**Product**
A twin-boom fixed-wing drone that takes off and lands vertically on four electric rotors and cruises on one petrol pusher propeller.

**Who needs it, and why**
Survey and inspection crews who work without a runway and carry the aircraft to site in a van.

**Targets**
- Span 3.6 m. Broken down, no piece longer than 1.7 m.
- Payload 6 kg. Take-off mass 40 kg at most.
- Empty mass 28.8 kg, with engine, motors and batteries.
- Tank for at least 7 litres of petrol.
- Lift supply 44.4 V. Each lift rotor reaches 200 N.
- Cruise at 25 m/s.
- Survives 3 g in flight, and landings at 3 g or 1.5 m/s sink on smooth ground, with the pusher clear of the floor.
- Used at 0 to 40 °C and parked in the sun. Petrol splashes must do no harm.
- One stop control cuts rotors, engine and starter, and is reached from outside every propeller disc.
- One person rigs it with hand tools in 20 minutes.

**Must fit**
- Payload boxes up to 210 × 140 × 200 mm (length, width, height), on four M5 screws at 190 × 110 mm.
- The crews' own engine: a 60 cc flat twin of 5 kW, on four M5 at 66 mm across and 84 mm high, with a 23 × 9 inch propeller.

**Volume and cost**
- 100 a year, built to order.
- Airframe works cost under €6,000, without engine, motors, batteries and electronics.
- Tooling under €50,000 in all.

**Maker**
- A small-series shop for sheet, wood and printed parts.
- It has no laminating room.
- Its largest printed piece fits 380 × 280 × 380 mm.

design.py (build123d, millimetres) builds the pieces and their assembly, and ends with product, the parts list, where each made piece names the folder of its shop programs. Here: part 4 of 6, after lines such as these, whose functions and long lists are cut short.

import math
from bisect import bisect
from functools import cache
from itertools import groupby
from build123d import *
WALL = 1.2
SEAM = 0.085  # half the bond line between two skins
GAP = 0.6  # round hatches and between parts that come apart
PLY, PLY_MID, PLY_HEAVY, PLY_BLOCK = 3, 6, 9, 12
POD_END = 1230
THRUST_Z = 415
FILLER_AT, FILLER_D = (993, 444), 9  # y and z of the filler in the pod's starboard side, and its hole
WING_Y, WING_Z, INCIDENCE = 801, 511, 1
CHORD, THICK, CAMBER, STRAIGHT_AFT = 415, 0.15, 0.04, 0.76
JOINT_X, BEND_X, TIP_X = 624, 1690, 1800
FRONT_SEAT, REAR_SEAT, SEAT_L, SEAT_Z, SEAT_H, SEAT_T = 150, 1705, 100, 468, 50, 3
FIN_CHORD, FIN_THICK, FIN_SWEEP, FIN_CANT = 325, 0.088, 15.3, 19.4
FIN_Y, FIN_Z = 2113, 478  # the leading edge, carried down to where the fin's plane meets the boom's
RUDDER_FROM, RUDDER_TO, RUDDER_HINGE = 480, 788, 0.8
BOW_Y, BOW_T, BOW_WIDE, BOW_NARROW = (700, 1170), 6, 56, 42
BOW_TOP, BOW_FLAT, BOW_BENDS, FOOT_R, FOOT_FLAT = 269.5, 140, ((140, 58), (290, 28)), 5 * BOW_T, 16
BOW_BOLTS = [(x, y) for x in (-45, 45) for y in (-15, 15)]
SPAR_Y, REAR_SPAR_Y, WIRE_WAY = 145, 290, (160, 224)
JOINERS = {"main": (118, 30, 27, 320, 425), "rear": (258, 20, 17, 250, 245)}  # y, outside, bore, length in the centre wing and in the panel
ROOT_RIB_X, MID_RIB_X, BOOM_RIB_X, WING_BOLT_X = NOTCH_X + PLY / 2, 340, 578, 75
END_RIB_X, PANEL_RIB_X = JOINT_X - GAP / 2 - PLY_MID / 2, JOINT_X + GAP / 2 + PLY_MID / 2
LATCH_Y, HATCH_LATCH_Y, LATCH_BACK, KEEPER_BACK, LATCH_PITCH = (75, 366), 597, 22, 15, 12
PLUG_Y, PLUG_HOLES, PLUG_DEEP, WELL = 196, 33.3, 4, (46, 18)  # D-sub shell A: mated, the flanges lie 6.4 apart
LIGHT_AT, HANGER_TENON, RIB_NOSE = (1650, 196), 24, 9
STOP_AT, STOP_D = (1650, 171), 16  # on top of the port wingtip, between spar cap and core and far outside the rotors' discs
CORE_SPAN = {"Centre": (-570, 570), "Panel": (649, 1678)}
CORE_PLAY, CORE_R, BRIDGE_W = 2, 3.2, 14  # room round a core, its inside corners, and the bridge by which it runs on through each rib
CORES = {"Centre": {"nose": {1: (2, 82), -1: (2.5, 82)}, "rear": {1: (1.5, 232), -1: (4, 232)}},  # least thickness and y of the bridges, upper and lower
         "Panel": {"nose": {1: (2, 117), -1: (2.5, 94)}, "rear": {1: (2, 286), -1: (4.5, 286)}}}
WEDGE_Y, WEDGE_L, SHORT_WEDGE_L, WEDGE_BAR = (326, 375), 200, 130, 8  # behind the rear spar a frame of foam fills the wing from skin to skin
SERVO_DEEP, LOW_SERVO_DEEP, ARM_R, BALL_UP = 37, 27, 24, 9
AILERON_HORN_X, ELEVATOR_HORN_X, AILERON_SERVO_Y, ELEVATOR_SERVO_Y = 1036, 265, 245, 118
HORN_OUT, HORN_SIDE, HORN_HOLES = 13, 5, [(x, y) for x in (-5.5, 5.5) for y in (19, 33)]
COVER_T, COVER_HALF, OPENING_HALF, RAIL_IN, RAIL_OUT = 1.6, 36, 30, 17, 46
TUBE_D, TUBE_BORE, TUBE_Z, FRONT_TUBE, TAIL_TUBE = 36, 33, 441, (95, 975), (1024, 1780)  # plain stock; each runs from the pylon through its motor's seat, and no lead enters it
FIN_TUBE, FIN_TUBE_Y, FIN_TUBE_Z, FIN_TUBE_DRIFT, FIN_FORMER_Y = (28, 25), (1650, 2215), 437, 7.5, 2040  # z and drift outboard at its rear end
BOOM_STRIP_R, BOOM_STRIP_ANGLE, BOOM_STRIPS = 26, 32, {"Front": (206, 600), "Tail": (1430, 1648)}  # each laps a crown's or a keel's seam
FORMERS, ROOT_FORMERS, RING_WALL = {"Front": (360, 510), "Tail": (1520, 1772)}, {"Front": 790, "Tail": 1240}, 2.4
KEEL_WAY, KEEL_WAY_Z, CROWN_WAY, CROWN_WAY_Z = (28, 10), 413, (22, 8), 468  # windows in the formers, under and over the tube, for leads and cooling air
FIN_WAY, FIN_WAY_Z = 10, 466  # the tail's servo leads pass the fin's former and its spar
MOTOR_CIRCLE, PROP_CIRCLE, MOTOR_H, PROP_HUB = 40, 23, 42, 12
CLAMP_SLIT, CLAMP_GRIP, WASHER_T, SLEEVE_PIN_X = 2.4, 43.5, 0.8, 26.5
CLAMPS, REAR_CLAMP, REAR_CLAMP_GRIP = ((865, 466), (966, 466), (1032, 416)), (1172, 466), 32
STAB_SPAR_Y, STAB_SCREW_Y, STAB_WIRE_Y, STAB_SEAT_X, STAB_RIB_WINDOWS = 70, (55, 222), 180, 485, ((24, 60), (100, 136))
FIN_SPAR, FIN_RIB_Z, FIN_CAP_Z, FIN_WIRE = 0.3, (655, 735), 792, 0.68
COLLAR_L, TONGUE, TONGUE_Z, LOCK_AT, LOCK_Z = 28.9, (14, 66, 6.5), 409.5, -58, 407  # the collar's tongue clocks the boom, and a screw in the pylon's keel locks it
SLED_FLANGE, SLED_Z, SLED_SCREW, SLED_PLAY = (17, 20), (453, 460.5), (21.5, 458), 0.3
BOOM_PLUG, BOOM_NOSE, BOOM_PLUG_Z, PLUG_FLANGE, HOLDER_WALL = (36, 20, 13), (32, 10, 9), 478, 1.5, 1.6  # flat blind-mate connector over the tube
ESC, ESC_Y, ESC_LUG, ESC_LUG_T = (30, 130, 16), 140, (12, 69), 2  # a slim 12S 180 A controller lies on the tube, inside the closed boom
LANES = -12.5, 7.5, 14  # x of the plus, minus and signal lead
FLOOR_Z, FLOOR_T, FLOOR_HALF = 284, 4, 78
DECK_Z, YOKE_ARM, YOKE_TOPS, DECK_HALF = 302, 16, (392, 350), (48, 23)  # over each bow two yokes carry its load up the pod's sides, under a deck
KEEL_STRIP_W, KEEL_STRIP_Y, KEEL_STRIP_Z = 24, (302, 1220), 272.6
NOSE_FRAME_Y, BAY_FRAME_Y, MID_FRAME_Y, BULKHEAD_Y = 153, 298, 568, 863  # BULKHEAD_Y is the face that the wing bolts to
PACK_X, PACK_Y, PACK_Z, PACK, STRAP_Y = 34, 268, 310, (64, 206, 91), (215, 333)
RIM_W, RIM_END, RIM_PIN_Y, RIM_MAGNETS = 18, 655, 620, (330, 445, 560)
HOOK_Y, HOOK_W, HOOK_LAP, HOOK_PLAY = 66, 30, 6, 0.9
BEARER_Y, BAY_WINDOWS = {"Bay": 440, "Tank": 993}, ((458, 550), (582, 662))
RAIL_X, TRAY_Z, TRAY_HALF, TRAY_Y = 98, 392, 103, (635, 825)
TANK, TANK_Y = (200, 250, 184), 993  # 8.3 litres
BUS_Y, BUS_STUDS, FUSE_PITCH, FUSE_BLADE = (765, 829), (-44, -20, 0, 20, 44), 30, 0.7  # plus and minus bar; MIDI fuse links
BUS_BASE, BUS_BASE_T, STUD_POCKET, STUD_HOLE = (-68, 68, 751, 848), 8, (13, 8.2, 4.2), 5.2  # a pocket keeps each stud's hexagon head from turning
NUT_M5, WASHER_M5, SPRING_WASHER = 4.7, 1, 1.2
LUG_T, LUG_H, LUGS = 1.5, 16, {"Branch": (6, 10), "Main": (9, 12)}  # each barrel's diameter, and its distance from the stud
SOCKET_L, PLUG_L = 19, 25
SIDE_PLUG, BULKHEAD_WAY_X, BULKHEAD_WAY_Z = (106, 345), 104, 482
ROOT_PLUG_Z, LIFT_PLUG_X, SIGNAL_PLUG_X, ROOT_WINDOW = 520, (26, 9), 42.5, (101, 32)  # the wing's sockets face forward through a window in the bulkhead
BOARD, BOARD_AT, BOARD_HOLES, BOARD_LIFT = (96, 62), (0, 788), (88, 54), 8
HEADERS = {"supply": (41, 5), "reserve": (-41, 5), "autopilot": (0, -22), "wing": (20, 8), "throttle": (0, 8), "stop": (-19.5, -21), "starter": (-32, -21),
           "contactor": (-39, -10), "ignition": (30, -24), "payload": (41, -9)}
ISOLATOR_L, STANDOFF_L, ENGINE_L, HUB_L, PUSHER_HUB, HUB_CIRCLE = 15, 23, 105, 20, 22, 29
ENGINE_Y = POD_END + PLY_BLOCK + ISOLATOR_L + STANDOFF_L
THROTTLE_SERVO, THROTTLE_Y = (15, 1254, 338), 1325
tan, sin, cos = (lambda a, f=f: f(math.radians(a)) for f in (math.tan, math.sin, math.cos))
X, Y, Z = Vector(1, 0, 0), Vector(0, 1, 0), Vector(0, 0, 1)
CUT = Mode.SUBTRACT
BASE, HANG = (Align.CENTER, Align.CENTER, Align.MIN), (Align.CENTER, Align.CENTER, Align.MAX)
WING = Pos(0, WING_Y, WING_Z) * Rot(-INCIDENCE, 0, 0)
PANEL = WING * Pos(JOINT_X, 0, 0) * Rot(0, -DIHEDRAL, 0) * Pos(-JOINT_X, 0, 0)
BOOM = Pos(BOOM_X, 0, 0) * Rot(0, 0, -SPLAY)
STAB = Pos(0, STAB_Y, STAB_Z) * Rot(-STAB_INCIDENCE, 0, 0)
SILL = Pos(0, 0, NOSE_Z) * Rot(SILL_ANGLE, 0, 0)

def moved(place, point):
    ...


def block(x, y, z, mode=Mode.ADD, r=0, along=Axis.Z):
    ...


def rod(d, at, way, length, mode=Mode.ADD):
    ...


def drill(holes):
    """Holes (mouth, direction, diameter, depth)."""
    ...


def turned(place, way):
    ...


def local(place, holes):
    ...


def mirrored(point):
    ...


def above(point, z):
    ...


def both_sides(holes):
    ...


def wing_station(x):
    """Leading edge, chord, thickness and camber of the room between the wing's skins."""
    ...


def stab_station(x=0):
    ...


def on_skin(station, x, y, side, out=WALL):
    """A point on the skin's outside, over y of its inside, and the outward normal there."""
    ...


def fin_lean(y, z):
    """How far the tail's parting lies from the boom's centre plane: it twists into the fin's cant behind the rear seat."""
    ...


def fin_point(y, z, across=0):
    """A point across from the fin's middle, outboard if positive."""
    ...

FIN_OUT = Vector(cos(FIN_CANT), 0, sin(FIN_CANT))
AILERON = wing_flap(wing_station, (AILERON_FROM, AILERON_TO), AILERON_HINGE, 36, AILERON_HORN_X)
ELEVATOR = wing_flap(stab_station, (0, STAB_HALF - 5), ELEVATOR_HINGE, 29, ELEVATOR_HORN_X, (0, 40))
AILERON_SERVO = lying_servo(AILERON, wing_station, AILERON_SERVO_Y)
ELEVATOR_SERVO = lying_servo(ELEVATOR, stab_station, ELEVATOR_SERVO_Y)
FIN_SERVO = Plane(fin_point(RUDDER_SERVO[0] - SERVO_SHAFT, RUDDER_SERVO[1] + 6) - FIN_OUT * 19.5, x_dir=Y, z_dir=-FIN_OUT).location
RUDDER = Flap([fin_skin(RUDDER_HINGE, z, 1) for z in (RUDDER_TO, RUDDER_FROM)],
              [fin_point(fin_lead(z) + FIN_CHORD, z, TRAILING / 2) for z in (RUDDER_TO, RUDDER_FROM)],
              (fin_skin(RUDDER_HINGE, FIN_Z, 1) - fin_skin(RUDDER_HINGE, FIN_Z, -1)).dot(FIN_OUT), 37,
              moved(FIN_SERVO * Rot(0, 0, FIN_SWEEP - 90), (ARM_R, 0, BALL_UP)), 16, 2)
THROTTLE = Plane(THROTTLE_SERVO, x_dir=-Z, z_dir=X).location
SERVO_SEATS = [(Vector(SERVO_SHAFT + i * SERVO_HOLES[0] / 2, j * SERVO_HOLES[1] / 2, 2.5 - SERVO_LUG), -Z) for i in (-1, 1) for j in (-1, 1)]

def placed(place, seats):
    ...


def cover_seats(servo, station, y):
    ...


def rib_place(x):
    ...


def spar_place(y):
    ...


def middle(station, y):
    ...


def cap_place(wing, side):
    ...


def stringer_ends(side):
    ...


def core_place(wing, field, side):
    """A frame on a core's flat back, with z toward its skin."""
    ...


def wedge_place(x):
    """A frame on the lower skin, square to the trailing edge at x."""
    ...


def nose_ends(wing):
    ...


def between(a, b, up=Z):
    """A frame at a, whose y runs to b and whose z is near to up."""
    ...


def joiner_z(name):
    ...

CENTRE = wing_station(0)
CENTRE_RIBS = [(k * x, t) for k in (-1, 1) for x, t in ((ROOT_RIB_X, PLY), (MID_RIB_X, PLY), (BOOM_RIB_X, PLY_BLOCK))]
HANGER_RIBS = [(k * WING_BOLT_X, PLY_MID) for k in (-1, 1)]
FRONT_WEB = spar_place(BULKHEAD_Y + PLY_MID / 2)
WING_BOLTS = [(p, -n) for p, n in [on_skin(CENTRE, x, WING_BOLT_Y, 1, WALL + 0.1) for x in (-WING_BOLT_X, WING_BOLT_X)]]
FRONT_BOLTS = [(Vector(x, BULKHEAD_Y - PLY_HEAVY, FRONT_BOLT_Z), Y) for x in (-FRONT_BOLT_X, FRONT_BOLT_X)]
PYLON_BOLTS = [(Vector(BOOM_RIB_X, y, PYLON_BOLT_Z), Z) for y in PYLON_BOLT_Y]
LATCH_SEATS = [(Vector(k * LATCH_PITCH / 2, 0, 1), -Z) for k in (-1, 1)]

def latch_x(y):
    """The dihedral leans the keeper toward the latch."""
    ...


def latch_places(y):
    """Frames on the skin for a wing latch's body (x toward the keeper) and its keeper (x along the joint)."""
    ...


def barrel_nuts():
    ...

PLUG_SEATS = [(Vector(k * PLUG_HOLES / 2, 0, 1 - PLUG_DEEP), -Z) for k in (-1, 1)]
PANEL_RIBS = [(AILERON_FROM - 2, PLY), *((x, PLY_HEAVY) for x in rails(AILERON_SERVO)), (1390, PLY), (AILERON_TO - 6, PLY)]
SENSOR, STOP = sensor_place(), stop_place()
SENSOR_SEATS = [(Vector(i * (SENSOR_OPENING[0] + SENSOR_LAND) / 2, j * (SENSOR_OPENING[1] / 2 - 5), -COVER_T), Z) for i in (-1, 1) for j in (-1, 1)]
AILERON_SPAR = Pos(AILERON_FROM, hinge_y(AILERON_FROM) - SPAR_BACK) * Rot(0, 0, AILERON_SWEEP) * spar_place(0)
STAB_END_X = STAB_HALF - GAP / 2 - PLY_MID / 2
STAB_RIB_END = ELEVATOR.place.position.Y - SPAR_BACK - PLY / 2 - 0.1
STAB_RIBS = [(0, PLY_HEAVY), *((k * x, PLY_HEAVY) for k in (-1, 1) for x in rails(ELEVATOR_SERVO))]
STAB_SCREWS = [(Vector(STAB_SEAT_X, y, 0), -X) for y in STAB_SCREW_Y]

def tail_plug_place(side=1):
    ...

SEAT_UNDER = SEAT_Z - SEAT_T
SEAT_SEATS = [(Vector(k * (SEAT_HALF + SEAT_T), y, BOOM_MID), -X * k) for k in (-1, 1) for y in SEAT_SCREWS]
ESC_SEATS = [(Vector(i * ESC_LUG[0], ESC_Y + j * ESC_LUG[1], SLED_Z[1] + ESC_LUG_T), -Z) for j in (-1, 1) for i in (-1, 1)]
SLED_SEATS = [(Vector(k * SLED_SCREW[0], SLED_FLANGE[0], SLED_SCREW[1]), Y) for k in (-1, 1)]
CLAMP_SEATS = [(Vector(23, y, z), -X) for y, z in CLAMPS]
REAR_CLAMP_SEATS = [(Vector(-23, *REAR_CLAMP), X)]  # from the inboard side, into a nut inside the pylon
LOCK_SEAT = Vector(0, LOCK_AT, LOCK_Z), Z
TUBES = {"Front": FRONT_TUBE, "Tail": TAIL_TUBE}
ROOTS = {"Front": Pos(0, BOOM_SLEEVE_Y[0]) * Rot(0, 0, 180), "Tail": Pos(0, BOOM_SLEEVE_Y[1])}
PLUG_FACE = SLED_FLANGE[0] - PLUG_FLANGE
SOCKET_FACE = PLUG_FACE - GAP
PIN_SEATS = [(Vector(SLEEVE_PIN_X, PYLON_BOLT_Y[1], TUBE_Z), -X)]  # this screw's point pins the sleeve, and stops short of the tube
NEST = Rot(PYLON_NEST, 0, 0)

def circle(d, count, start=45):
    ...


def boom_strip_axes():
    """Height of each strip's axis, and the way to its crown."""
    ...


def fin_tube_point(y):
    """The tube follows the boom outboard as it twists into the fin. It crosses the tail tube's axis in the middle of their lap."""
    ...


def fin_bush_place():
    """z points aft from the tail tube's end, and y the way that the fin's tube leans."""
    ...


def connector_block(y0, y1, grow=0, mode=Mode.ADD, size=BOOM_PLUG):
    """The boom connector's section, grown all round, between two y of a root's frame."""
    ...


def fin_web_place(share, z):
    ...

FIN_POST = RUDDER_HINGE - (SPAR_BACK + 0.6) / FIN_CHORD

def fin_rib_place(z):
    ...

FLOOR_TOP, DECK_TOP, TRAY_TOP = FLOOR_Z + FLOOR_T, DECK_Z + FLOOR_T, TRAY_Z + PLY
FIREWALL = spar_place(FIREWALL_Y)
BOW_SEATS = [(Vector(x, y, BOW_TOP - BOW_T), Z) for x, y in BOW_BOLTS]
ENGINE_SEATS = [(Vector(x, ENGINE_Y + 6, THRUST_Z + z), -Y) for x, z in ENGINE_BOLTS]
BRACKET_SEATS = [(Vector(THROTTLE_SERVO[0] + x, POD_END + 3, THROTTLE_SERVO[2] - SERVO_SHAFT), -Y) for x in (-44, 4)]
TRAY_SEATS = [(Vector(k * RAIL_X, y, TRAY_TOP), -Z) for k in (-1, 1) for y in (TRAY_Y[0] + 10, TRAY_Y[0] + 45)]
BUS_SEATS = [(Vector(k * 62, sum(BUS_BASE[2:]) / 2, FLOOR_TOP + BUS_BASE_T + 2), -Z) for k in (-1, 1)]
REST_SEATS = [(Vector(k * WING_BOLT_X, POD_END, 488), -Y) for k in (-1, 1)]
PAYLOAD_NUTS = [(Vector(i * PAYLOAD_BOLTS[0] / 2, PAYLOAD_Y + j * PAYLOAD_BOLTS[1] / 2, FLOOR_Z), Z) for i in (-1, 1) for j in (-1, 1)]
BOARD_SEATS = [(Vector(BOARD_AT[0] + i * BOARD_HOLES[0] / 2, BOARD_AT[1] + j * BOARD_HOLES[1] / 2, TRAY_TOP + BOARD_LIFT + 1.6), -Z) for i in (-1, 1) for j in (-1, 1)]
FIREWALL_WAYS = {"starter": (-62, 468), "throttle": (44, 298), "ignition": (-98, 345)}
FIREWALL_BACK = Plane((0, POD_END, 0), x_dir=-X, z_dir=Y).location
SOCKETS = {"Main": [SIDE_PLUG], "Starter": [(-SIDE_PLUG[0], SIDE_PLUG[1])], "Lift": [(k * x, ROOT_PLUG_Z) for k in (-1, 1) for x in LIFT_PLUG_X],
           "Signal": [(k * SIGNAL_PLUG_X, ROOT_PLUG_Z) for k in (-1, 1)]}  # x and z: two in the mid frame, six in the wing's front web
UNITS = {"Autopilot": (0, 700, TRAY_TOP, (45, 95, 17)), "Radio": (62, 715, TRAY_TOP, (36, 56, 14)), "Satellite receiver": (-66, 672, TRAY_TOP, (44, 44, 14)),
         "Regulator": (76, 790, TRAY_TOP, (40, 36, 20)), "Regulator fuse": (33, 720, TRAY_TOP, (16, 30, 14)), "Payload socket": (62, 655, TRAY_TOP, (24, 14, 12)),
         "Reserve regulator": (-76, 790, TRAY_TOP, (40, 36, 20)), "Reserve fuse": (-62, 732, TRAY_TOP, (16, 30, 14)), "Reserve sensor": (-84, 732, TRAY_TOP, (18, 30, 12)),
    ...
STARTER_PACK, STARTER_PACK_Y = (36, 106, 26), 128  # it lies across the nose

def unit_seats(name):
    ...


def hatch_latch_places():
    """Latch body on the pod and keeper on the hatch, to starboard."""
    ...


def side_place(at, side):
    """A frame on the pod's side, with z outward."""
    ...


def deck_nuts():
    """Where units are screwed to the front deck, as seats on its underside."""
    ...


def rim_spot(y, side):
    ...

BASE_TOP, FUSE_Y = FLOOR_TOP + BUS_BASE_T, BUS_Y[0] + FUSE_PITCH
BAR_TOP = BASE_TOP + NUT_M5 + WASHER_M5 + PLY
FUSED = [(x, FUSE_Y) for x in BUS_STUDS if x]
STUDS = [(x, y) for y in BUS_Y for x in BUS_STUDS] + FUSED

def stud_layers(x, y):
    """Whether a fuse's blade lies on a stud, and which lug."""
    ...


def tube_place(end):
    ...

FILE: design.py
@cache
def make_boom_plug():
    """In a root's frame. Its flange bears on the sled, and its nose has a keyway."""
    with BuildPart() as part:
        connector_block(PLUG_FACE - BOOM_NOSE[1], PLUG_FACE, size=BOOM_NOSE)
        chamfer(part.faces().sort_by(Axis.Y)[0].edges(), 1)
        block((4, 6), (PLUG_FACE - BOOM_NOSE[1], PLUG_FACE), (BOOM_PLUG_Z + BOOM_NOSE[2] / 2 - 1.5, BOOM_PLUG_Z + BOOM_NOSE[2]), CUT)
        connector_block(PLUG_FACE, SLED_FLANGE[0], PLUG_FLANGE)
        connector_block(SLED_FLANGE[0], SLED_FLANGE[0] + BOOM_PLUG[1])
    return part.part


@cache
def make_branch_fuse():
    """MIDI link: a blade along y on z = 0, with its body in the middle."""
    with BuildPart() as part:
        block((-6, 6), (-FUSE_PITCH / 2 - 5.5, FUSE_PITCH / 2 + 5.5), (0, FUSE_BLADE), r=2)
        block((-6, 6), (-8, 8), (0, 8))
        drill([((0, k * FUSE_PITCH / 2, 0), Z, 5.5, FUSE_BLADE) for k in (-1, 1)])
    return part.part


def lug(kind):
    """Its palm lies on z = 0, round the stud, and its barrel stands up behind it."""
    d, back = LUGS[kind]
    with BuildPart() as part:
        block((-5.5, 5.5), (-5.5, back), (0, LUG_T), r=3)
        rod(d, (0, back, 0), Z, LUG_H)
        rod(5.3, (0, 0, 0), Z, LUG_T, CUT)
    return part.part


# ---------------------------------------------------------------- Fasteners
def screw(standard, d, length):
    head, high = {"ISO4762": {4: (7, 4), 5: (8.5, 5), 6: (10, 6)}, "ISO7380": {3: (5.7, 1.65), 4: (7.6, 2.2), 5: (9.5, 2.75), 6: (10.5, 3.3)},
                  "ISO10642": {3: (6.72, 0)}, "TAPPING": {2.2: (4.2, 1.8), 2.9: (5.5, 2.4)}}[standard][d]
    r, tip = d / 2, (0.8 * d, 0.1 * d) if standard == "TAPPING" else (0.12 * d, 0.38 * d)
    crown = {"ISO4762": [(r, 0), (head / 2, 0), (head / 2, 0.9 * high), (0.45 * head, high)], "ISO10642": [(r, r - head / 2), (head / 2, 0)]}.get(
        standard, [(r, 0), (head / 2, 0), (head / 2, 0.2 * high), (0.42 * head, 0.6 * high), (0.25 * head, high)])
    with BuildPart() as part:
        with BuildSketch(Plane.XZ):
            Polygon((0, -length), (tip[1], -length), (r, tip[0] - length), *crown, (0, high), align=None)
        revolve(axis=Axis.Z)
        with BuildSketch(Plane.XY.offset(high)):
            RegularPolygon(0.36 * d, 6)
        extrude(amount=-0.4 * d, mode=CUT)
    return part.part


def lock_nut(d):
    flats, high = {3: (5.5, 4), 4: (7, 5)}[d]
    with BuildPart() as part:
        with BuildSketch():
            RegularPolygon(flats / 2, 6, major_radius=False)
        extrude(amount=0.6 * high)
        rod(0.9 * flats, (0, 0, 0), Z, high)
        rod(d, (0, 0, 0), Z, high, CUT)
    return part.part


@cache
def make_nut():
    with BuildPart() as part:
        with BuildSketch():
            RegularPolygon(4, 6, major_radius=False)
            Circle(2.5, mode=CUT)
        extrude(amount=NUT_M5)
    return part.part


@cache
def make_stud_bolt():
    with BuildPart() as part:
        with BuildSketch():
            RegularPolygon(4, 6, major_radius=False)
        extrude(amount=3.5)
        Cylinder(2.5, 25, align=HANG)
        chamfer(part.edges().sort_by(Axis.Z)[0], 0.6)
    return part.part


@cache
def make_button_nut():
    with BuildPart() as part:
        with BuildSketch():
            RegularPolygon(9.5, 6, major_radius=False)
            Circle(STOP_D / 2, mode=CUT)
        extrude(amount=3)
    return part.part


def insert(d, length):
    with BuildPart() as part:
        Cylinder(d / 2 + 0.5, length, align=HANG)
        Hole(d / 2)
    return part.part


def blind_nut(d, length):
    """Pronged T-nut: the flange stands on z = 0 and the barrel points down."""
    with BuildPart() as part:
        Cylinder(d + 3, 1.2, align=BASE)
        Cylinder(d / 2 + 0.75, length, align=HANG)
        rod(d, (0, 0, -length), Z, length + 2, CUT)
    return part.part


def grommet(hole, bore):
    with BuildPart() as part:
        Cylinder(hole / 2 + 1, 1, align=BASE)
        Cylinder(hole / 2 - 0.05, PLY_HEAVY, align=HANG)
        rod(bore, (0, 0, 1), -Z, PLY_HEAVY + 1, CUT)
    return part.part


@cache
def make_barrel_nut():
    with BuildPart() as part:
        Cylinder(5, PLY_BLOCK, rotation=(0, 90, 0))
        rod(6, (0, 0, -5), Z, 10, CUT)
    return part.part


def pin(d, length, edge):
    with BuildPart() as part:
        Cylinder(d / 2, length, align=BASE)
        chamfer(part.edges().filter_by(GeomType.CIRCLE), edge)
    return part.part


# ---------------------------------------------------------------- Where each copy stands, and the order of assembly
PLACES, JOINS, ORDER, JOINTS, LOOPS, DRIVES = {}, [], [], [], [], []
BODIES = {"frame": []}
HANDS = {1: "port", -1: "starboard"}


def listed(vector):
    return [round(v, 4) for v in vector]


class Bench:
    """A sub-assembly. Places are given as for the port side; flip names the axis across which a piece is its own mirror image."""

    def __init__(self, name, frame=Location(), side=1, body="frame"):
        self.name, self.frame, self.side, self.body, self.steps = name, frame, side, body, []

    def aside(self, name, place=Location(), body=None):
        return Bench(f"{self.name} {name}", self.frame * place, self.side, body or self.body)

    def hand(self, piece, way=1):
        return f"{piece} {HANDS[self.side * way]}"

    def sided(self, vector):
        return vector if self.side > 0 else mirrored(vector)

    def point(self, at):
        return listed(self.sided(moved(self.frame, at)))

    def way(self, direction):
        return listed(self.sided(turned(self.frame, direction).normalized()))

    def copy(self, piece, place=Location(), flip="x", body=None):
        p = Plane(self.frame * place)
        if self.side < 0:
            p = Plane(mirrored(p.origin), x_dir=mirrored(p.x_dir) * (-1 if flip == "x" else 1), z_dir=mirrored(p.z_dir) * (-1 if flip == "z" else 1))
        PLACES.setdefault(piece, []).append(p.location)
        BODIES.setdefault(body or self.body, []).append(name := f"{piece}-{len(PLACES[piece])}")
        return name

    def step(self, names, way, travel):
        self.steps.append({"put": names, **({"from": self.way(way), "travel": travel} if self.steps else {})})

    def put(self, piece, place=Location(), way=Z, travel=90, flip="x", body=None, **joins):
        self.step([name := self.copy(piece, place, flip, body)], way, travel)
        JOINS.extend([name, other, how] for how, others in joins.items() for other in others)
        return name

    def ply(self, piece, place, way=Z, travel=90, glue=()):
        return self.put(piece, place, way, travel, "z", glue=glue)

    def screws(self, piece, seats, travel=30, body=None, **joins):
        names = []
        for way, group in groupby(seats, lambda seat: listed(Vector(seat[1]))):
            names += (batch := [self.copy(piece, Plane(at, z_dir=-Vector(way)).location, body=body) for at, _ in group])
            self.step(batch, -Vector(way), travel)
        JOINS.extend([name, other, how] for how, others in joins.items() for other in others for name in names)
        return names

    def strap(self, piece, place, *around):
        self.steps.append({"put": [name := self.copy(piece, place)], "in_place": "tied"})
        JOINS.extend([name, other, "tie"] for other in around)  # a strap closes on its own hooks and loops

    def fit(self, bench, way=Z, travel=90, path=None):
        ORDER.append({"group": bench.name, "steps": bench.steps})
        self.step(["@" + bench.name], way, travel)
        if path:
            self.steps[-1] = {"put": ["@" + bench.name], "path": path}

    def hinge(self, name, on, place, axis, **more):
        JOINTS.append({"name": name, "type": "hinge", "on": on, "moves": name, "at": self.point(place.position),
                       "axis": [v * self.side for v in self.way(turned(place, axis))], **more})


def bond(name, *others):
    JOINS.extend([name, other, "glue"] for other in others)


def shifted(seats, by):
    return [(at + way * by, way) for at, way in seats]


def from_behind(seats, by):
    return [(at + way * by, -way) for at, way in seats]


def fit_servo(bench, name, place, turn, way, piece="Servo"):
    case, output = bench.copy(piece, place, "y"), bench.copy(piece + " arm", place * Rot(0, 0, turn), "y", name + " arm")
    bench.step([case, output], way, 70)
    bench.screws("Tapping screw 2.2x9.5", placed(place, SERVO_SEATS), 14)
    return [case, output]


def ball_places(servo_place, turn, flap):
    return servo_place * Rot(0, 0, turn) * Pos(ARM_R, 0, BALL_UP), flap.place * Pos(flap.ball) * Rot(0, -90, 0)


def link_length(servo_place, turn, flap):
    near, far = ball_places(servo_place, turn, flap)
    return (far.position - near.position).length


def fit_pushrod(bench, name, piece, near, far, way, lever_is_tapped=False):
    """Links a servo's arm to a horn or lever."""
    along = (far.position - near.position).normalized()
    axis = turned(near, Z)
    place = Plane(near.position, x_dir=along, z_dir=axis - along * axis.dot(along)).location
    bench.step([bench.copy(piece, place, "y", name + " rod"), bench.copy(piece + " ball", near, body=name + " arm"), bench.copy(piece + " ball", far, body=name)], way, 40)
    bench.screws("Button screw M3x10", placed(near, [(Z * 3.5, -Z)]), 14, name + " arm")
    bench.screws("Button screw M3x10" if lever_is_tapped else "Button screw M3x16", placed(far, [(Z * 3.5, -Z)]), 20, name)
    if not lever_is_tapped:
        bench.screws("Lock nut M3", placed(far, [(-Z * 6.5, Z)]), 10, name)
    bench.hinge(name + " arm", "frame", near * Pos(-ARM_R, 0, 0), Z)  # the servo's output turns 60 degrees each way; here the linkage limits it
    bench.hinge(name + " rod", name + " arm", near, Z)
    LOOPS.append({"between": [name + " rod", name], "at": bench.point(far.position), "axis": bench.way(turned(far, Z))})
    if abs(turned(far, Z).dot(axis)) < 0.9:
        JOINTS[-1]["type"] = LOOPS[-1]["type"] = "ball"


def fit_surface(bench, kind, flap, hinged_to, travel, servo_place, turn, servo, rated, speed):
    name = f"{kind.lower()} {HANDS[bench.side]}"
    table = bench.aside(name, flap.place, name)
    board = table.put(table.hand(kind))
    table.put(kind + " horn", Pos(flap.horn + HORN_SIDE, 0, 0), -Z, 30, glue=[board])
    table.screws(f"Tapping screw 2.2x{flap.screw}", flap.horn_screws())
    ends = (6, flap.length - (20 if flap is RUDDER else 6))
    strip = table.put(kind + " hinge", Pos(sum(ends) / 2, 0, 0.08), Z, 10, glue=[board, hinged_to])
    bench.fit(table, turned(flap.place, Vector(flap.ends[0][1:])), 90)
    bench.hinge(name, "frame", flap.place * Pos(flap.length / 2, 0, 0.2), X, range=travel, flexes=strip)
    fit_pushrod(bench, name, kind + " pushrod", *ball_places(servo_place, turn, flap), -turned(flap.place, Z))
    ratio = -flap.ball.Z / ARM_R
    DRIVES.append({"joint": name, "by": servo, "rated": round(rated * ratio / 2, 2), "peak": round(rated * ratio, 2), "speed": round(speed / ratio)})


def fit_covered_servo(bench, kind, place, station, y):
    table = bench.aside(f"{kind.lower()} cover {HANDS[bench.side]}")
    table.put(table.hand(kind + " cover"))
    servo = fit_servo(table, f"{kind.lower()} {HANDS[bench.side]}", place, 90, -turned(place, Y))
    bench.fit(table, turned(place, Y), 50)
    bench.screws("Tapping screw 2.2x9.5", cover_seats(place, station, y), 14)
    return servo


def fit_plug(bench, piece, rib, x, way):
    place = Plane((x + way * PLY_MID / 2, PLUG_Y, middle(CENTRE, PLUG_Y)), x_dir=Y, z_dir=X * way).location
    bench.put("Plug well", place, -X * way, 20, glue=[rib])
    bench.put(piece, place * Pos(0, 0, 1 - PLUG_DEEP), X * way, 20)
    bench.screws("Tapping screw 2.2x6.5", placed(place, PLUG_SEATS), 14)


def fit_pad(bench, place, skin_name, sag=0.2):
    """Backs a latch on the far side of the skin."""
    bench.ply("Latch pad", place * Pos(0, 0, -WALL - PLY_MID / 2 - sag), -turned(place, Z), 15, [skin_name])


def fit_latch(bench, body_place, keeper_place):
    bench.step([bench.copy("Latch", body_place, "y"), bench.copy("Latch keeper", keeper_place)], turned(body_place, Z), 20)
    bench.screws("Tapping screw 2.2x9.5", placed(body_place, LATCH_SEATS) + placed(keeper_place, LATCH_SEATS), 16)


def fit_unit(bench, name, place=Location(), screw_name="Button screw M3x10", nut_under=0):
    x, y, z, _ = UNITS[name]
    bench.put(name, place * Pos(x, y, z), turned(place, Z), 50)
    bench.screws(screw_name, placed(place, unit_seats(name)), 14)
    if nut_under:
        bench.screws("Lock nut M3", from_behind(unit_seats(name), 2 + nut_under), 8)


def socket_places(kinds, y):
    """Their mouths point forward."""
    return [(kind, Plane((x, y, z), x_dir=X, z_dir=-Y).location) for kind in kinds for x, z in SOCKETS[kind]]


def fit_sockets(bench, places, holder):
    return [(kind, place, bench.put(kind + " socket", place, turned(place, Z), 12, glue=[holder])) for kind, place in places]


def fit_plugs(bench, sockets, frame=Location(), travel=12):
    for kind, place, socket_name in sockets:
        bench.put(kind + " plug", frame * place, turned(frame * place, Z), travel, snap=[socket_name])


def lay_stringers(bench, side, skin_name):
    for ends in stringer_ends(side):
        bench.put("Stabilizer stringer", between(*ends), -Z * side, glue=[skin_name])


def lay_cores(bench, wing, side, skin_name):
    for field in CORES[wing]:
        piece = f"{wing} {'upper' if side > 0 else 'lower'} {field} core"
        bench.put(bench.hand(piece) if wing == "Panel" else piece, core_place(wing, field, side), -Z * side, glue=[skin_name])


def lay_nose(bench, piece, ends, skin_name):
    return bench.put(piece, between(*ends, -Y - Z * 5 * CAMBER), Y + Z, 40, glue=[skin_name])


def fit_bus(craft):
    """On each stud: nut, washer, bar or spacer, fuse, lug, spring washer, nut."""
    table = craft.aside("bus")
    on = lambda spots, z: [(Vector(x, y, z), -Z) for x, y in spots]
    table.put("Bus base")
    table.step([table.copy("Hexagon bolt M5x25", Pos(x, y, FLOOR_TOP + STUD_POCKET[2]) * Rot(180, 0, 0)) for x, y in STUDS], -Z, 35)
    table.screws("Nut M5", on(STUDS, BASE_TOP))
    table.screws("Washer M5", on(STUDS, BASE_TOP + NUT_M5))
    for y in BUS_Y:
        table.ply("Bus bar", Pos(0, y, BAR_TOP - PLY / 2), travel=30)
    table.screws("Fuse spacer", on(FUSED, BAR_TOP - PLY / 2))
    table.screws("Branch fuse", on([(x, y - FUSE_PITCH / 2) for x, y in FUSED], BAR_TOP))
    tops = []
    for x, y in STUDS:
        blade, kind = stud_layers(x, y)
        if kind:
            table.put(kind + " lug", Pos(x, y, BAR_TOP + FUSE_BLADE * blade), travel=30)
        tops += on([(x, y)], BAR_TOP + FUSE_BLADE * blade + LUG_T * bool(kind))
    table.screws("Spring washer M5", tops)
    table.screws("Nut M5", shifted(tops, -SPRING_WASHER))
    craft.fit(table, Z, 60)
    craft.put("Bus cover", travel=40)
    craft.screws("Button screw M3x16", BUS_SEATS, 20)

def build_pod(craft):
    bulkhead = craft.ply("Main bulkhead", spar_place(BULKHEAD_Y - PLY_HEAVY / 2))
    floors = [craft.ply(name, Pos(0, 0, FLOOR_Z + FLOOR_T / 2), way, 20, [bulkhead]) for name, way in (("Bay floor", -Y), ("Tank floor", Y))]
    craft.screws("Blind nut M3x3.8", [(above(at, FLOOR_Z), Z) for at, _ in BUS_SEATS], 10, press=floors[:1])
    craft.screws("Blind nut M5x3.8", PAYLOAD_NUTS, 10, press=floors[:1])
    frames = [bulkhead, craft.ply("Mid frame", spar_place(MID_FRAME_Y), -Z, 160, floors[:1]), craft.ply("Bay frame", spar_place(BAY_FRAME_Y), -Y, 20, floors[:1])]
    pack_tray = craft.ply("Pack tray", Pos(0, 0, PACK_Z - FLOOR_T / 2), glue=frames[2:])
    frames += [craft.ply("Nose frame", spar_place(NOSE_FRAME_Y), -Z, 90, [pack_tray]), firewall := craft.ply("Firewall", FIREWALL, Y, 20, floors[1:])]
    craft.ply("Engine pad", spar_place(POD_END + PLY_BLOCK / 2), Y, 20, [firewall])
    craft.screws("Blind nut M5x8.8", from_behind(ENGINE_SEATS, ENGINE_Y + 6 - POD_END + PLY_HEAVY), 12, press=[firewall])
    craft.screws("Grommet", [(Vector(x, POD_END, z), -Y) for x, z in FIREWALL_WAYS.values()], 14, glue=[firewall])
    craft.screws("Hose grommet", [(Vector(0, POD_END - PLY_HEAVY, THRUST_Z), Y)], 14, glue=[firewall])
    craft.screws("Grommet", [(Vector(k * BULKHEAD_WAY_X, BULKHEAD_Y - PLY_HEAVY, BULKHEAD_WAY_Z), Y) for k in (-1, 1)], 14, glue=[bulkhead])
    yokes = []
    for y, end, floor_name in zip(BOW_Y, ("Front", "Rear"), floors):
        frames += [craft.ply(end + " gear frame", spar_place(y + k * BOW_BOLTS[1][1]), -Z, 20, [floor_name]) for k in (-1, 1)]
        yokes += [craft.ply(f"{end} gear yoke {mark}", spar_place(y + k * BOW_BOLTS[1][1]), Z, 120, [floor_name]) for mark, k in zip("AB", (-1, 1))]
        table = craft.aside(end.lower() + " deck")
        deck_name = table.ply(end + " gear deck", Pos(0, 0, DECK_Z + FLOOR_T / 2), glue=yokes[-2:])
        table.screws("Blind nut M5x3.8", from_behind(placed(Pos(0, y), BOW_SEATS), DECK_TOP - BOW_TOP + BOW_T), 10, press=[deck_name])
        table.screws("Blind nut M3x3.8", deck_nuts() * (end == "Front"), 10, press=[deck_name])
        craft.fit(table, Z, 110)
    frames += [craft.ply(name + " bearer", spar_place(y), -Z, 20, [floor_name]) for (name, y), floor_name in zip(BEARER_Y.items(), floors)]
    for k in (-1, 1):
        craft.ply("Tray rail", rib_place(k * RAIL_X), -Y, 300, frames[:2])
    keel = craft.ply("Keel strip", Pos(0, 0, KEEL_STRIP_Z + WALL / 2), -Z, 20, [*frames[:2], *frames[5:]])
    frames.append(sill := craft.ply("Sill rim", SILL * Pos(0, 0, -GAP / 2 - PLY_MID / 2), glue=frames[1:4]))
    up = turned(SILL, Z)
    craft.screws("Hatch pin", [(moved(SILL, (*rim_spot(RIM_PIN_Y, k), -GAP / 2 - PLY_MID)), -up) for k in (-1, 1)], 15, glue=[sill])
    magnets = craft.screws("Magnet", [(moved(SILL, (*rim_spot(y, 1), -GAP / 2 - 2.8)), -up) for y in RIM_MAGNETS], 10, glue=[sill])

    tank = craft.put("Fuel tank", Pos(0, TANK_Y, FLOOR_TOP), travel=290)
    for k in (-1, 1):
        craft.strap("Tank strap", Pos(0, TANK_Y + k * 45, FLOOR_Z), tank, floors[1])
        pack_name = craft.put("Flight pack", Pos(k * PACK_X, PACK_Y, PACK_Z), travel=120)
        for y in STRAP_Y:
            craft.strap("Pack strap", Pos(k * PACK_X, y, PACK_Z - FLOOR_T), pack_tray, pack_name)
    across = Pos(0, STARTER_PACK_Y, PACK_Z) * Rot(0, 0, 90)
    craft.strap("Starter strap", across * Pos(0, 0, -FLOOR_T), craft.put("Starter pack", across), pack_tray)
    fit_unit(craft, "Starter fuse", nut_under=FLOOR_T)
    for name, (_, _, z, _) in UNITS.items():
        if z == DECK_TOP:
            fit_unit(craft, name)
    fit_plugs(craft, fit_sockets(craft, socket_places(("Main", "Starter"), MID_FRAME_Y - PLY_MID / 2), frames[1]))
    fit_bus(craft)

    port = craft.put("Pod skin port", way=X, travel=140, glue=[*frames, *yokes, keel])
    rest = craft.put("Wing rest", way=-X, travel=250, glue=[port, firewall])
    craft.screws("Tapping screw 2.9x19", REST_SEATS, 24)
    craft.screws("Insert M6x10", shifted(placed(WING, WING_BOLTS), 13), 30, press=[rest])
    table = craft.aside("starboard skin")
    starboard = table.put("Pod skin starboard", glue=[*frames, *yokes, keel, port, rest])
    table.put("Fuel filler", filler := side_place(FILLER_AT, -1), -turned(filler, Z), 20, glue=[starboard])
    fit_pad(table, hatch_latch_places()[0], starboard, 0.3)
    craft.fit(table, -X, 140)
    for y, end in zip(BOW_Y, ("Front", "Rear")):
        craft.put(end + " gear pad", Pos(0, y), -Z, 20, glue=[port, starboard])
        craft.put("Landing bow", Pos(0, y), -Z, 40)
        craft.screws("Button screw M5x45", placed(Pos(0, y), BOW_SEATS))

    table = craft.aside("avionics")
    table.ply("Avionics tray", Pos(0, 0, TRAY_Z + PLY / 2))
    for name, (_, _, z, _) in UNITS.items():
        if z == TRAY_TOP:
            fit_unit(table, name, nut_under=PLY)
    table.screws("Board spacer", shifted(BOARD_SEATS, BOARD_LIFT + 1.6), 10)
    table.put("Distribution board", Pos(*BOARD_AT, TRAY_TOP + BOARD_LIFT), travel=30)
    table.screws("Button screw M3x20", BOARD_SEATS, 24)
    table.screws("Lock nut M3", from_behind(BOARD_SEATS, BOARD_LIFT + 1.6 + PLY), 10)
    craft.fit(table, path=[[0, 0, 20], [0, -170, 0], [0, 0, 200]])
    craft.screws("Tapping screw 2.9x13", TRAY_SEATS, 16)
    return magnets


def build_engine(craft):
    craft.put("Throttle bracket", way=Y, travel=20)
    craft.screws("Tapping screw 2.9x9.5", BRACKET_SEATS, 14)
    servo = fit_servo(craft, "throttle", THROTTLE, 0, Y)
    fit_unit(craft, "Ignition", FIREWALL_BACK, "Tapping screw 2.9x9.5")
    craft.screws("Isolator", shifted(ENGINE_SEATS, 6 + STANDOFF_L + ISOLATOR_L), 25)
    craft.screws("Standoff", shifted(ENGINE_SEATS, 6 + STANDOFF_L), 15)
    crank, lever = Plane((0, ENGINE_Y + ENGINE_L, THRUST_Z), x_dir=Z, z_dir=Y).location, Pos(0, THROTTLE_Y - THROTTLE_SERVO[1]) * THROTTLE
    parts = [craft.copy("Engine", Pos(0, ENGINE_Y, THRUST_Z)), craft.copy("Crank hub", crank, body="pusher"), craft.copy("Throttle lever", lever, body="throttle")]
    craft.step(parts, Y, 60)
    craft.screws("Cap screw M5x35", ENGINE_SEATS, 40)
    craft.hinge("pusher", "frame", crank, Z)
    craft.hinge("throttle", "frame", lever, Z, range=[-37, 38])
    fit_pushrod(craft, "throttle", "Throttle pushrod", *(place * Pos(ARM_R, 0, BALL_UP) for place in (THROTTLE, lever)), -Z, True)
    DRIVES.extend([{"joint": "pusher", "by": parts[:2], "rated": 5, "peak": 6, "speed": 51000}, {"joint": "throttle", "by": servo, "rated": 1, "peak": 2, "speed": 400}])
    return crank


def fit_bolts(bench, piece, seats):
    bench.screws("Washer M4", seats, 20)
    bench.screws(piece, shifted(seats, -WASHER_T), 65)


def build_pylon(side):
    """The clamps stay slack until the booms are in; meanwhile its pin screw holds the sleeve."""
    table = Bench(f"pylon {HANDS[side]}", BOOM, side)
    shell = table.put(table.hand("Pylon"), NEST.inverse())
    table.screws("Insert M3x5", PIN_SEATS, 12, press=[shell])
    for at, way in shifted(CLAMP_SEATS, CLAMP_GRIP):
        table.put("Lock nut M4", Plane(at, x_dir=Y, z_dir=way).location, way, 35, glue=[shell])
    for at, way in shifted(REAR_CLAMP_SEATS, REAR_CLAMP_GRIP):
        table.put("Lock nut M4", Plane(at, x_dir=Z, z_dir=way).location, Z, 45, glue=[shell])
    sleeve_name = table.put("Boom sleeve", Pos(0, 0, TUBE_Z), -Y, 420, clamp=[shell])
    table.screws("Button screw M3x8", PIN_SEATS, 14)
    for place in ROOTS.values():
        table.put("Boom socket", place, turned(place, Y), 35, glue=[shell])
    return table, sleeve_name


def build_centre_wing(craft):
    wing = craft.aside("centre wing", WING)
    lower = wing.put("Centre lower skin")
    lay_cores(wing, "Centre", -1, lower)
    wedges = [wing.put("Trailing core", wedge_place(k * x), glue=[lower]) for k in (-1, 1) for x in ((ROOT_RIB_X + MID_RIB_X) / 2, (MID_RIB_X + BOOM_RIB_X) / 2)]
    wedges.append(wing.put("Short trailing core", wedge_place(0), glue=[lower]))
    spars = [wing.ply(name, spar_place(y), glue=[lower]) for name, y in (("Centre spar", SPAR_Y), ("Centre rear spar", REAR_SPAR_Y))]
    wing.put("Centre spar cap", cap_place("Centre", -1), glue=[lower, spars[0]])
    a, b = nose_ends("Centre")
    noses = [lay_nose(wing, "Centre nose strip", ends, lower) for ends in ((a, b), (mirrored(a), mirrored(b)))]
    ribs = [wing.ply("Boom rib" if thick > PLY else "Centre rib", rib_place(x), glue=[lower, *spars]) for x, thick in CENTRE_RIBS]
    hangers = [wing.ply("Hanger rib", rib_place(x), glue=[lower, *spars]) for x, _ in HANGER_RIBS]
    cap = wing.put("Centre spar cap", cap_place("Centre", 1), glue=[spars[0], *ribs])
    web = wing.ply("Front web", WING.inverse() * FRONT_WEB, -turned(WING.inverse(), Y), 80, [lower, ribs[0], ribs[3], *hangers])
    wing.screws("Blind nut M6x5.5", local(WING, from_behind(FRONT_BOLTS, PLY_HEAVY + PLY_MID)), 10, press=[web])
    sockets = fit_sockets(wing, [(kind, WING.inverse() * place) for kind, place in socket_places(("Lift", "Signal"), BULKHEAD_Y)], web)
    blocks = [wing.ply("Bolt block", rib_place(k * WING_BOLT_X), glue=[lower, spars[1]]) for k in (-1, 1)]
    for side in HANDS:
        half = Bench(f"end rib {HANDS[side]}", WING, side)
        ribs.append(half.ply("End rib", rib_place(END_RIB_X), glue=[lower, *spars]))
        fit_plug(half, "Wing socket", ribs[-1], END_RIB_X, 1)
        for p in barrel_nuts():
            wing.put("Barrel nut", Pos(side * p.X, p.Y, p.Z) * Rot(INCIDENCE, 0, 0), -X * side, 20, glue=[ribs[2 if side < 0 else 5]])
        wing.fit(half)
    for name, (y, *_) in JOINERS.items():
        wing.put(name.capitalize() + " sleeve", Pos(GAP / 2 - JOINT_X, y, joiner_z(name)) * Rot(0, 90, 0), X, 2 * JOINT_X + 10, glue=ribs + hangers)
    table = wing.aside("upper skin")
    upper = table.put("Centre upper skin", glue=[lower, cap, *spars, *ribs, *hangers, *blocks, *noses, *wedges])
    lay_cores(table, "Centre", 1, upper)
    for y in LATCH_Y:
        for side in HANDS:
            fit_pad(table, Pos((side - 1) * latch_x(y), 0, 0) * latch_places(y)[0], upper, 0.25 if y == LATCH_Y[0] else 0.15)
    wing.fit(table)
    sleeves = {}
    for side in HANDS:
        table, sleeves[side] = build_pylon(side)
        wing.fit(table, -turned(WING.inverse(), Z), 40)
        seats = local(WING, [(table.sided(at), way) for at, way in PYLON_BOLTS])
        wing.screws("Washer M6", seats, 75)
        wing.screws("Cap screw M6x50", shifted(seats, -1.6), 120)
    craft.fit(wing, path=[[0, SOCKET_L - 8, 1.5], [0, 0, 90]])
    craft.screws("Washer M6", FRONT_BOLTS, 10)
    craft.screws("Cap screw M6x20", shifted(FRONT_BOLTS, -1.6), 25)
    craft.screws("Button screw M6x25", placed(WING, WING_BOLTS))
    fit_plugs(craft, sockets, WING)
    return sleeves


def fit_ring(spine, name, piece, y, seats, tube_name, skin_name, travel):
    """A sintered ring with its inserts, threaded onto the tube from its outer end."""
    table = spine.aside(name, Pos(0, y))
    ring = table.put(piece, glue=[tube_name, skin_name])
    table.screws("Insert M3x5", seats, 10, press=[ring])
    spine.fit(table, Y * math.copysign(1, travel), abs(travel))
    return ring


def fit_fin_tube(spine, tail_tube, outer):
    """The fin's tube, in its bush in the tail tube's end, with its former and the fin's spar."""
    way, lap = (fin_tube_point(FIN_TUBE_Y[1]) - fin_tube_point(FIN_TUBE_Y[0])).normalized(), TAIL_TUBE[1] - FIN_TUBE_Y[0] + 10
    bush = spine.put("Fin bush", fin_bush_place(), Y, lap, glue=[tail_tube])
    tube_name = spine.put("Fin tube", Plane(fin_tube_point(FIN_TUBE_Y[0]), x_dir=Z - way * way.Z, z_dir=way).location, way, lap, glue=[bush])
    return [spine.ply("Fin former", spar_place(FIN_FORMER_Y), way, 200, [outer, tube_name]), spine.ply("Fin spar", fin_web_place(FIN_SPAR, FIN_Z), way, 40, [outer, tube_name])]


def boom_half(boom, end, first, seat):
    """Formers, seat block and collar are bonded onto the tube, which then goes into one skin."""
    out = -1 if end == "Front" else 1
    inside = [boom.put(end + " boom strip", Pos(0, BOOM_STRIPS[end][0], z) * Rot(0, 90 - 90 * up, 0), -X, 60, glue=[first]) for z, up in boom_strip_axes().values()]
    spine = boom.aside("tube")
    tube_name = spine.put(end + " boom tube", tube_place(end))
    travel = lambda y: round(TUBES[end][out > 0] - y) + out * 60
    rings = [(end + " root former", ROOT_FORMERS[end]), *(("Boom former", y) for y in FORMERS[end]), ("Seat block", seat)]
    for piece, y in sorted(rings, key=lambda ring: out * ring[1]):
        if piece == "Seat block":
            inside.append(fit_ring(spine, "seat block", piece, y, shifted(SEAT_SEATS, 5.3), tube_name, first, travel(y)))
        else:
            inside.append(spine.ply(piece, spar_place(y), Y * out, abs(travel(y)), [first, tube_name]))
    table = spine.aside("collar", ROOTS[end])
    collar = table.put("Boom collar", glue=[tube_name, inside[-len(rings)]])
    table.screws("Insert M3x5", shifted(SLED_SEATS, SLED_FLANGE[1] - SLED_FLANGE[0]), 10, press=[collar])
    table.screws("Insert M4x6", shifted([LOCK_SEAT], TONGUE_Z - LOCK_Z), 10, press=[collar])
    spine.fit(table, -Y * out, 230)
    if end == "Tail":
        inside += fit_fin_tube(spine, tube_name, first)
    boom.fit(spine, -X, 70)
    return tube_name, inside


def fit_controller(boom, end):
    """The phase leads are drawn ahead of the sled to the motor's seat, where they part at bullet plugs."""
    table = boom.aside("controller", ROOTS[end])
    table.put("Boom plug", way=-Y, travel=30, glue=[table.put("Controller sled")])
    table.put("Motor controller", travel=30)
    table.screws("Tapping screw 2.2x6.5", ESC_SEATS, 20)
    boom.fit(table, turned(ROOTS[end], -Y), 260)
    boom.screws("Button screw M3x8", placed(ROOTS[end], SLED_SEATS), 20)


def fit_lift(boom, name, seat):
    table = boom.aside("lift motor", Pos(0, seat))
    table.put("Motor seat")
    motor = [table.copy("Lift stator", Pos(0, 0, SEAT_Z)), table.copy("Lift rotor", Pos(0, 0, SEAT_Z), body=name)]
    table.step(motor, Z, 30)
    table.screws("Button screw M4x8", [(Vector(x, y, SEAT_UNDER), Z) for x, y in circle(MOTOR_CIRCLE, 4)], 14)
    boom.fit(table, Z, 70)
    boom.screws("Countersunk screw M3x12", placed(Pos(0, seat), SEAT_SEATS), 16)
    boom.hinge(name, "frame", Pos(0, seat, SEAT_Z + MOTOR_H), Z * boom.side)
    DRIVES.append({"joint": name, "by": motor, "rated": 3.5, "peak": 7, "speed": 36000})


def build_booms(craft, side, sleeve_name):
    hand = HANDS[side]
    boom = Bench(f"front boom {hand}", BOOM, side)
    outer = boom.put(boom.hand("Front boom skin"))
    front_tube, inside = boom_half(boom, "Front", outer, FRONT_SEAT)
    boom.put(boom.hand("Front boom skin", -1), way=-X, travel=60, glue=[outer, *inside])
    fit_controller(boom, "Front")
    fit_lift(boom, f"front rotor {hand}", FRONT_SEAT)
    craft.fit(boom, boom.way(-Y), 190)

    tail = Bench(f"tail boom {hand}", BOOM, side)
    outer = tail.put(tail.hand("Tail outer skin"))
    tail_tube, inside = boom_half(tail, "Tail", outer, REAR_SEAT)
    post = tail.ply("Rudder post", fin_web_place(FIN_POST, RUDDER_FROM + 13), -X, 60, [outer])
    inside += [post, *(tail.ply("Fin rib", fin_rib_place(z), -FIN_OUT, 40, [outer]) for z in FIN_RIB_Z)]
    inside += [tail.put(tail.hand(name), way=-X, travel=50, glue=[outer]) for name in ("Servo well", "Fin cap")]
    tail.put(tail.hand("Tail inner skin"), way=-X, travel=70, glue=[outer, *inside])
    servo = fit_servo(tail, f"rudder {hand}", FIN_SERVO, FIN_SWEEP - 90, -FIN_OUT, "Low servo")
    fit_surface(tail, "Rudder", RUDDER, outer, [-30, 30], FIN_SERVO, FIN_SWEEP - 90, servo, 0.9, 650)
    fit_controller(tail, "Tail")
    fit_lift(tail, f"rear rotor {hand}", REAR_SEAT)
    craft.fit(tail, tail.way(Y), 230)

    joint = Bench("", BOOM, side)
    joint.steps = craft.steps
    joint.screws("Button screw M4x8", [placed(place, [LOCK_SEAT])[0] for place in ROOTS.values()], 14)
    for piece, seats in (("Cap screw M4x50", CLAMP_SEATS), ("Cap screw M4x40", REAR_CLAMP_SEATS)):
        fit_bolts(joint, piece, seats)
    JOINS.extend([sleeve_name, name, "clamp"] for name in (front_tube, tail_tube))


def build_stabilizer(craft):
    stab = craft.aside("stabilizer", STAB)
    lower = stab.put("Stabilizer lower skin")
    spars = [stab.ply(name, spar_place(y), glue=[lower]) for name, y in (("Stabilizer spar", STAB_SPAR_Y), ("Elevator spar", STAB_RIB_END + 0.1 + PLY / 2))]
    lay_stringers(stab, -1, lower)
    nose = stab.put("Stabilizer nose rod", between(*nose_ends("Stabilizer")), Y + Z, 30, glue=[lower])
    ribs = [stab.ply("Stabilizer rib", rib_place(x), glue=[lower, *spars]) for x, _ in STAB_RIBS]
    sockets = []
    for k in (-1, 1):
        table, place = stab.aside(f"end rib {HANDS[k]}"), tail_plug_place(k)
        ribs.append(table.ply("Stabilizer end rib", rib_place(k * STAB_END_X), glue=[lower, *spars]))
        table.screws("Blind nut M4x5.5", [(Vector(k * (STAB_END_X - PLY_MID / 2), y, 0), X * k) for y in STAB_SCREW_Y], 10, press=ribs[-1:])
        sockets += fit_sockets(table, [("Tail", place)], table.put("Tail plug well", place, -X * k, 20, glue=ribs[-1:]))
        stab.fit(table, X * k, 50)
    table = stab.aside("upper skin")
    lay_stringers(table, 1, upper := table.put("Stabilizer upper skin", glue=[lower, nose, *spars, *ribs]))
    stab.fit(table)
    for side in HANDS:
        half = Bench("stabilizer", STAB, side)
        half.steps = stab.steps
        servo = fit_covered_servo(half, "Elevator", ELEVATOR_SERVO, stab_station, ELEVATOR_SERVO_Y)
        fit_surface(half, "Elevator", ELEVATOR, upper, [-20, 25], ELEVATOR_SERVO, 90, servo, 2, 400)
    fit_plugs(stab, sockets, travel=30)
    craft.fit(stab)
    craft.screws("Cap screw M4x20", placed(STAB, both_sides(STAB_SCREWS)))


def build_panel(craft, side):
    panel = Bench(f"panel {HANDS[side]}", PANEL, side)
    lower = panel.put(panel.hand("Panel lower skin"))
    lay_cores(panel, "Panel", -1, lower)
    trailing = panel.put("Trailing core", wedge_place(CORE_SPAN["Panel"][0] + CORE_PLAY + WEDGE_L / 2), glue=[lower])
    spars = [panel.ply(name, place, glue=[lower]) for name, place in (("Panel spar", spar_place(SPAR_Y)), ("Aileron spar", AILERON_SPAR))]
    panel.put("Panel spar cap", cap_place("Panel", -1), glue=[lower, spars[0]])
    nose = lay_nose(panel, "Panel nose strip", nose_ends("Panel"), lower)
    if side > 0:
        panel.ply("Sensor frame", SENSOR * Pos(0, 0, SEAM + WALL + 0.1 + PLY_MID / 2), glue=[lower])
    ribs = [panel.ply(f"Panel rib {'ABCDE'[k]}", rib_place(x), glue=[lower, *spars]) for k, (x, _) in enumerate(PANEL_RIBS)]
    cap = panel.put("Panel spar cap", cap_place("Panel", 1), glue=[spars[0], *ribs[:-1]])
    table = panel.aside("root rib")
    root = table.ply("Panel root rib", rib_place(PANEL_RIB_X), glue=[lower, spars[0]])
    fit_plug(table, "Wing plug", root, PANEL_RIB_X, -1)
    panel.fit(table)
    for name, (y, _, _, inboard, outboard) in JOINERS.items():
        place = PANEL.inverse() * WING * Pos(JOINT_X - inboard, y, joiner_z(name)) * Rot(0, 90, 0)
        panel.put(name.capitalize() + " joiner", place, -turned(place, Z), outboard + 10, glue=[root, *(r for r, (x, _) in zip(ribs, PANEL_RIBS) if x < JOINT_X + outboard)])
    table = panel.aside("upper skin")
    upper = table.put(panel.hand("Panel upper skin"), glue=[lower, root, cap, nose, trailing, *spars, *ribs])
    lay_cores(table, "Panel", 1, upper)
    if side > 0:
        table.put("Stop button", STOP, turned(STOP, Z), 40)
        table.put("Button nut", STOP * Pos(0, 0, -WALL - 3.3), -turned(STOP, Z), 40)
    for y in LATCH_Y:
        fit_pad(table, latch_places(y)[1], upper, 0.42 if y == LATCH_Y[0] else 0.15)
    panel.fit(table)
    point, normal = on_skin(wing_station(LIGHT_AT[0]), *LIGHT_AT, -1, WALL + 0.15)
    panel.put(panel.hand("Navigation light"), Plane(point, x_dir=X, z_dir=-normal).location, normal, 20, glue=[lower])
    if side > 0:
        table = panel.aside("sensors", SENSOR)
        table.put("Pitot tube", Pos(0, 0, -COVER_T - 0.1), -Z, 20, glue=[table.put("Sensor cover")])
        for name in ("Compass", "Airspeed sensor"):
            fit_unit(table, name, screw_name="Tapping screw 2.9x9.5")
        panel.fit(table, -turned(SENSOR, Z), 30)
        panel.screws("Tapping screw 2.2x9.5", placed(SENSOR, SENSOR_SEATS), 14)
    servo = fit_covered_servo(panel, "Aileron", AILERON_SERVO, wing_station, AILERON_SERVO_Y)
    fit_surface(panel, "Aileron", AILERON, upper, [-20, 25], AILERON_SERVO, 90, servo, 2, 400)
    craft.fit(panel, X * side, 340)
    joint = Bench("", Location(), side)
    joint.steps = craft.steps
    for y in LATCH_Y:
        fit_latch(joint, WING * latch_places(y)[0], PANEL * latch_places(y)[1])


def build_hatch(craft, magnets):
    table = craft.aside("hatch", SILL)
    hatch = table.put("Hatch")
    fit_pad(table, SILL.inverse() * hatch_latch_places()[1], hatch, 0.3)
    rim_name = table.ply("Hatch rim", Pos(0, 0, GAP / 2 + PLY_MID / 2), -Z, 20, [hatch])
    mates = table.screws("Magnet", [(Vector(*rim_spot(y, 1), GAP / 2 + 2.8), Z) for y in RIM_MAGNETS], 10, glue=[rim_name])
    JOINS.extend([a, b, "magnet"] for a, b in zip(magnets, mates))
    table.put("Hatch hook", way=Y, travel=40, glue=[rim_name])
    craft.fit(table, path=[listed(turned(SILL, Y) * (HOOK_LAP + 1.5)), listed(turned(SILL, Z) * 200)])
    craft.steps[-1]["turn"] = {"at": listed(moved(SILL, Y * 25)), "axis": [1, 0, 0], "angle": 1}
    fit_latch(craft, *hatch_latch_places())


def fit_propeller(bench, name, piece, place, hub, plate_name, screw_name, bolt_circle, pushes=False):
    """A pusher goes on with its cambered faces toward the engine."""
    way = turned(place, Z)
    bench.put(piece, place * Pos(0, 0, hub) * Rot(0, 180, 0) if pushes else place, way, 40, body=name)
    bench.put(plate_name, place * Pos(0, 0, hub + PLY / 2), way, 20, body=name)
    bench.screws(screw_name, placed(place, [(Vector(x, y, hub + PLY), -Z) for x, y in circle(bolt_circle, 4)]), 40, name)


@cache
def build():
    craft = Bench("airframe")
    magnets = build_pod(craft)
    crank = build_engine(craft)
    for side, sleeve_name in build_centre_wing(craft).items():
        build_booms(craft, side, sleeve_name)
    build_stabilizer(craft)
    for side in HANDS:
        build_panel(craft, side)
    build_hatch(craft, magnets)
    fit_propeller(craft, "pusher", "Pusher propeller", crank * Pos(0, 0, HUB_L), PUSHER_HUB, "Pusher plate", "Cap screw M5x35", HUB_CIRCLE, pushes=True)
    for side in HANDS:
        boom = Bench("", BOOM, side)
        boom.steps = craft.steps
        for end, seat, turn in (("front", FRONT_SEAT, 1), ("rear", REAR_SEAT, -1)):
            piece = "Lift propeller " + ("left" if turn * side > 0 else "right")
            fit_propeller(boom, f"{end} rotor {HANDS[side]}", piece, Pos(0, seat, SEAT_Z + MOTOR_H), PROP_HUB, "Propeller plate", "Button screw M4x20", PROP_CIRCLE)
    ORDER.extend(craft.steps)


# ---------------------------------------------------------------- Cables and hoses
LEAD_D = 4  # servo and signal leads: three or more cores of 22 AWG, or up to fifteen of 26 AWG, in a sheath


def cable(d, colour, corners, side=1):
    """A run through corner points, each rounded to a little over three diameters."""
    corners = [Vector(p) if side > 0 else mirrored(p) for p in corners]
    legs = [b - a for a, b in zip(corners, corners[1:])]
    through = [(corners[0], legs[0])]
    room = [leg.length * (0.95 if k in (0, len(legs) - 1) else 0.49) for k, leg in enumerate(legs)]
    for k, (corner, before, after) in enumerate(zip(corners[1:], legs, legs[1:])):
        back = min(max(3.4 * d * tan(before.get_angle(after) / 2), 8), room[k], room[k + 1])
        through += [(corner - before.normalized() * back, before), (corner + after.normalized() * back, after)]
    through.append((corners[-1], legs[-1]))
    return {"d": d, "finish": colour + " rubber", "through": [["frame", listed(p), listed(way.normalized())] for p, way in through]}


def within(place, *points):
    return [moved(place, p) for p in points]


RISER_Y, SLACK_Y, UNDER_SLEEVE, IN_WING, HEADER_TOP = 834, 812, 503, 523, TRAY_TOP + BOARD_LIFT + 1.6
SOCKET_BACK, PLUG_END = BULKHEAD_Y + 10, BULKHEAD_Y - PLUG_L


def header(name, side=1):
    return Vector(BOARD_AT[0] + side * HEADERS[name][0], BOARD_AT[1] + HEADERS[name][1], HEADER_TOP)


def loop(a, b, z):
    return [a, above(a, z), above(b, z), b]

def lug_mouth(x, y):
    blade, kind = stud_layers(x, y)
    return Vector(x, y + LUGS[kind][1], BAR_TOP + FUSE_BLADE * blade + LUG_H)


def into_wing(x, up, lane, y, z):
    """From the back of a socket in the wing's web, under the main sleeve and through the spar, to where the lead turns outboard."""
    return [(x, SOCKET_BACK, ROOT_PLUG_Z + up), (x, SOCKET_BACK + 11, ROOT_PLUG_Z + up), (lane, 908, UNDER_SLEEVE), (lane, 930, UNDER_SLEEVE), (lane, 960, 511), (lane, y, z)]


def to_boom(y, lane, end):
    """Along the wing, down into the pylon, and over its clamps to a socket's back."""
    back = moved(ROOTS[end], (LANES[lane], SOCKET_FACE - BOOM_PLUG[1], BOOM_PLUG_Z))
    top = Vector(back.X, moved(BOOM.inverse(), (BOOM_RIB_X, y, 0)).Y, IN_WING)
    return within(BOOM, top, above(top, BOOM_PLUG_Z), back)


def from_plug(x, z=BOOM_PLUG_Z, straight=12):
    return [(x, SLED_FLANGE[0] + BOOM_PLUG[1] + on, z) for on in (0, straight)]


def to_controller(end, lane):
    """From the plug's back to the controller's near end."""
    x, y, z = (-8, 3, 10)[lane], ESC_Y - ESC[1] / 2, SLED_Z[1] + ESC[2] / 2
    return within(BOOM * ROOTS[end], *from_plug(LANES[lane]), (x, y - 12, z), (x, y, z))


def round_tube(side, y, step, angles):
    """Down or up between tube and skin; 0 is the tube's side."""
    return [(side * 23 * cos(a), y + k * step, TUBE_Z + 24.5 * sin(a)) for k, a in enumerate(angles)]


def phase_lead(end, seat, k):
    """From the controller down into the keel, along it to the seat, then round the tube and up through the seat's middle."""
    side, lane, start, z = 1 - 2 * (k % 2), (6.6, -8, 11.3)[k], ESC_Y + ESC[1] / 2, SLED_Z[1] + ESC[2] / 2
    y, x = moved(ROOTS[end].inverse(), (0, seat)).Y - 6 * (k - 1), (7, -7, 0)[k]
    down = [(x, start, z), (x, start + 12 + 4 * k, z), *round_tube(side, start + 34 + 5 * k, 16, (35, -5, -45)), (lane, start + 86 + 5 * k, KEEL_WAY_Z)]
    up = [(side * 24 * cos(a), y - back, TUBE_Z + 24 * sin(a)) for a, back in ((-32, 4), (20, 0))]
    return within(BOOM * ROOTS[end], *down, (lane, y - 22, KEEL_WAY_Z), *up, (side * 2, y, SEAT_Z))


def to_fin(k):
    """A servo's lead: from the plug down into the keel, along it through the fin's former, then up beside the fin's tube and through its spar."""
    down = round_tube(1, 84 - 5 * k, 22, (0, -45))
    root = within(ROOTS["Tail"], *from_plug(LANES[2] + 2.1 * k, BOOM_PLUG_Z + 4.3, 12 - 3 * k), (21.5, 64 - 5 * k, 464), *down, (-2.1 * k, 140 - 5 * k, KEEL_WAY_Z))
    keel = lambda y: (fin_lean(y, KEEL_WAY_Z) - 2.1 * k, y, KEEL_WAY_Z)
    beside = [fin_tube_point(y + 5 * k) + Vector(cos(a), 0, sin(a)) * 19.5 for y, a in ((2095, -45), (2117, 0), (2139, 48))]
    spar = within(fin_web_place(FIN_SPAR, FIN_WAY_Z), *((0, 2.1 * k, by) for by in (-20, 20)))
    return [*root, keel(TAIL_TUBE[1]), keel(FIN_FORMER_Y + 25), *beside, *sorted(spar, key=lambda p: p.Y), fin_point(2295 + 12 * k, 474)]
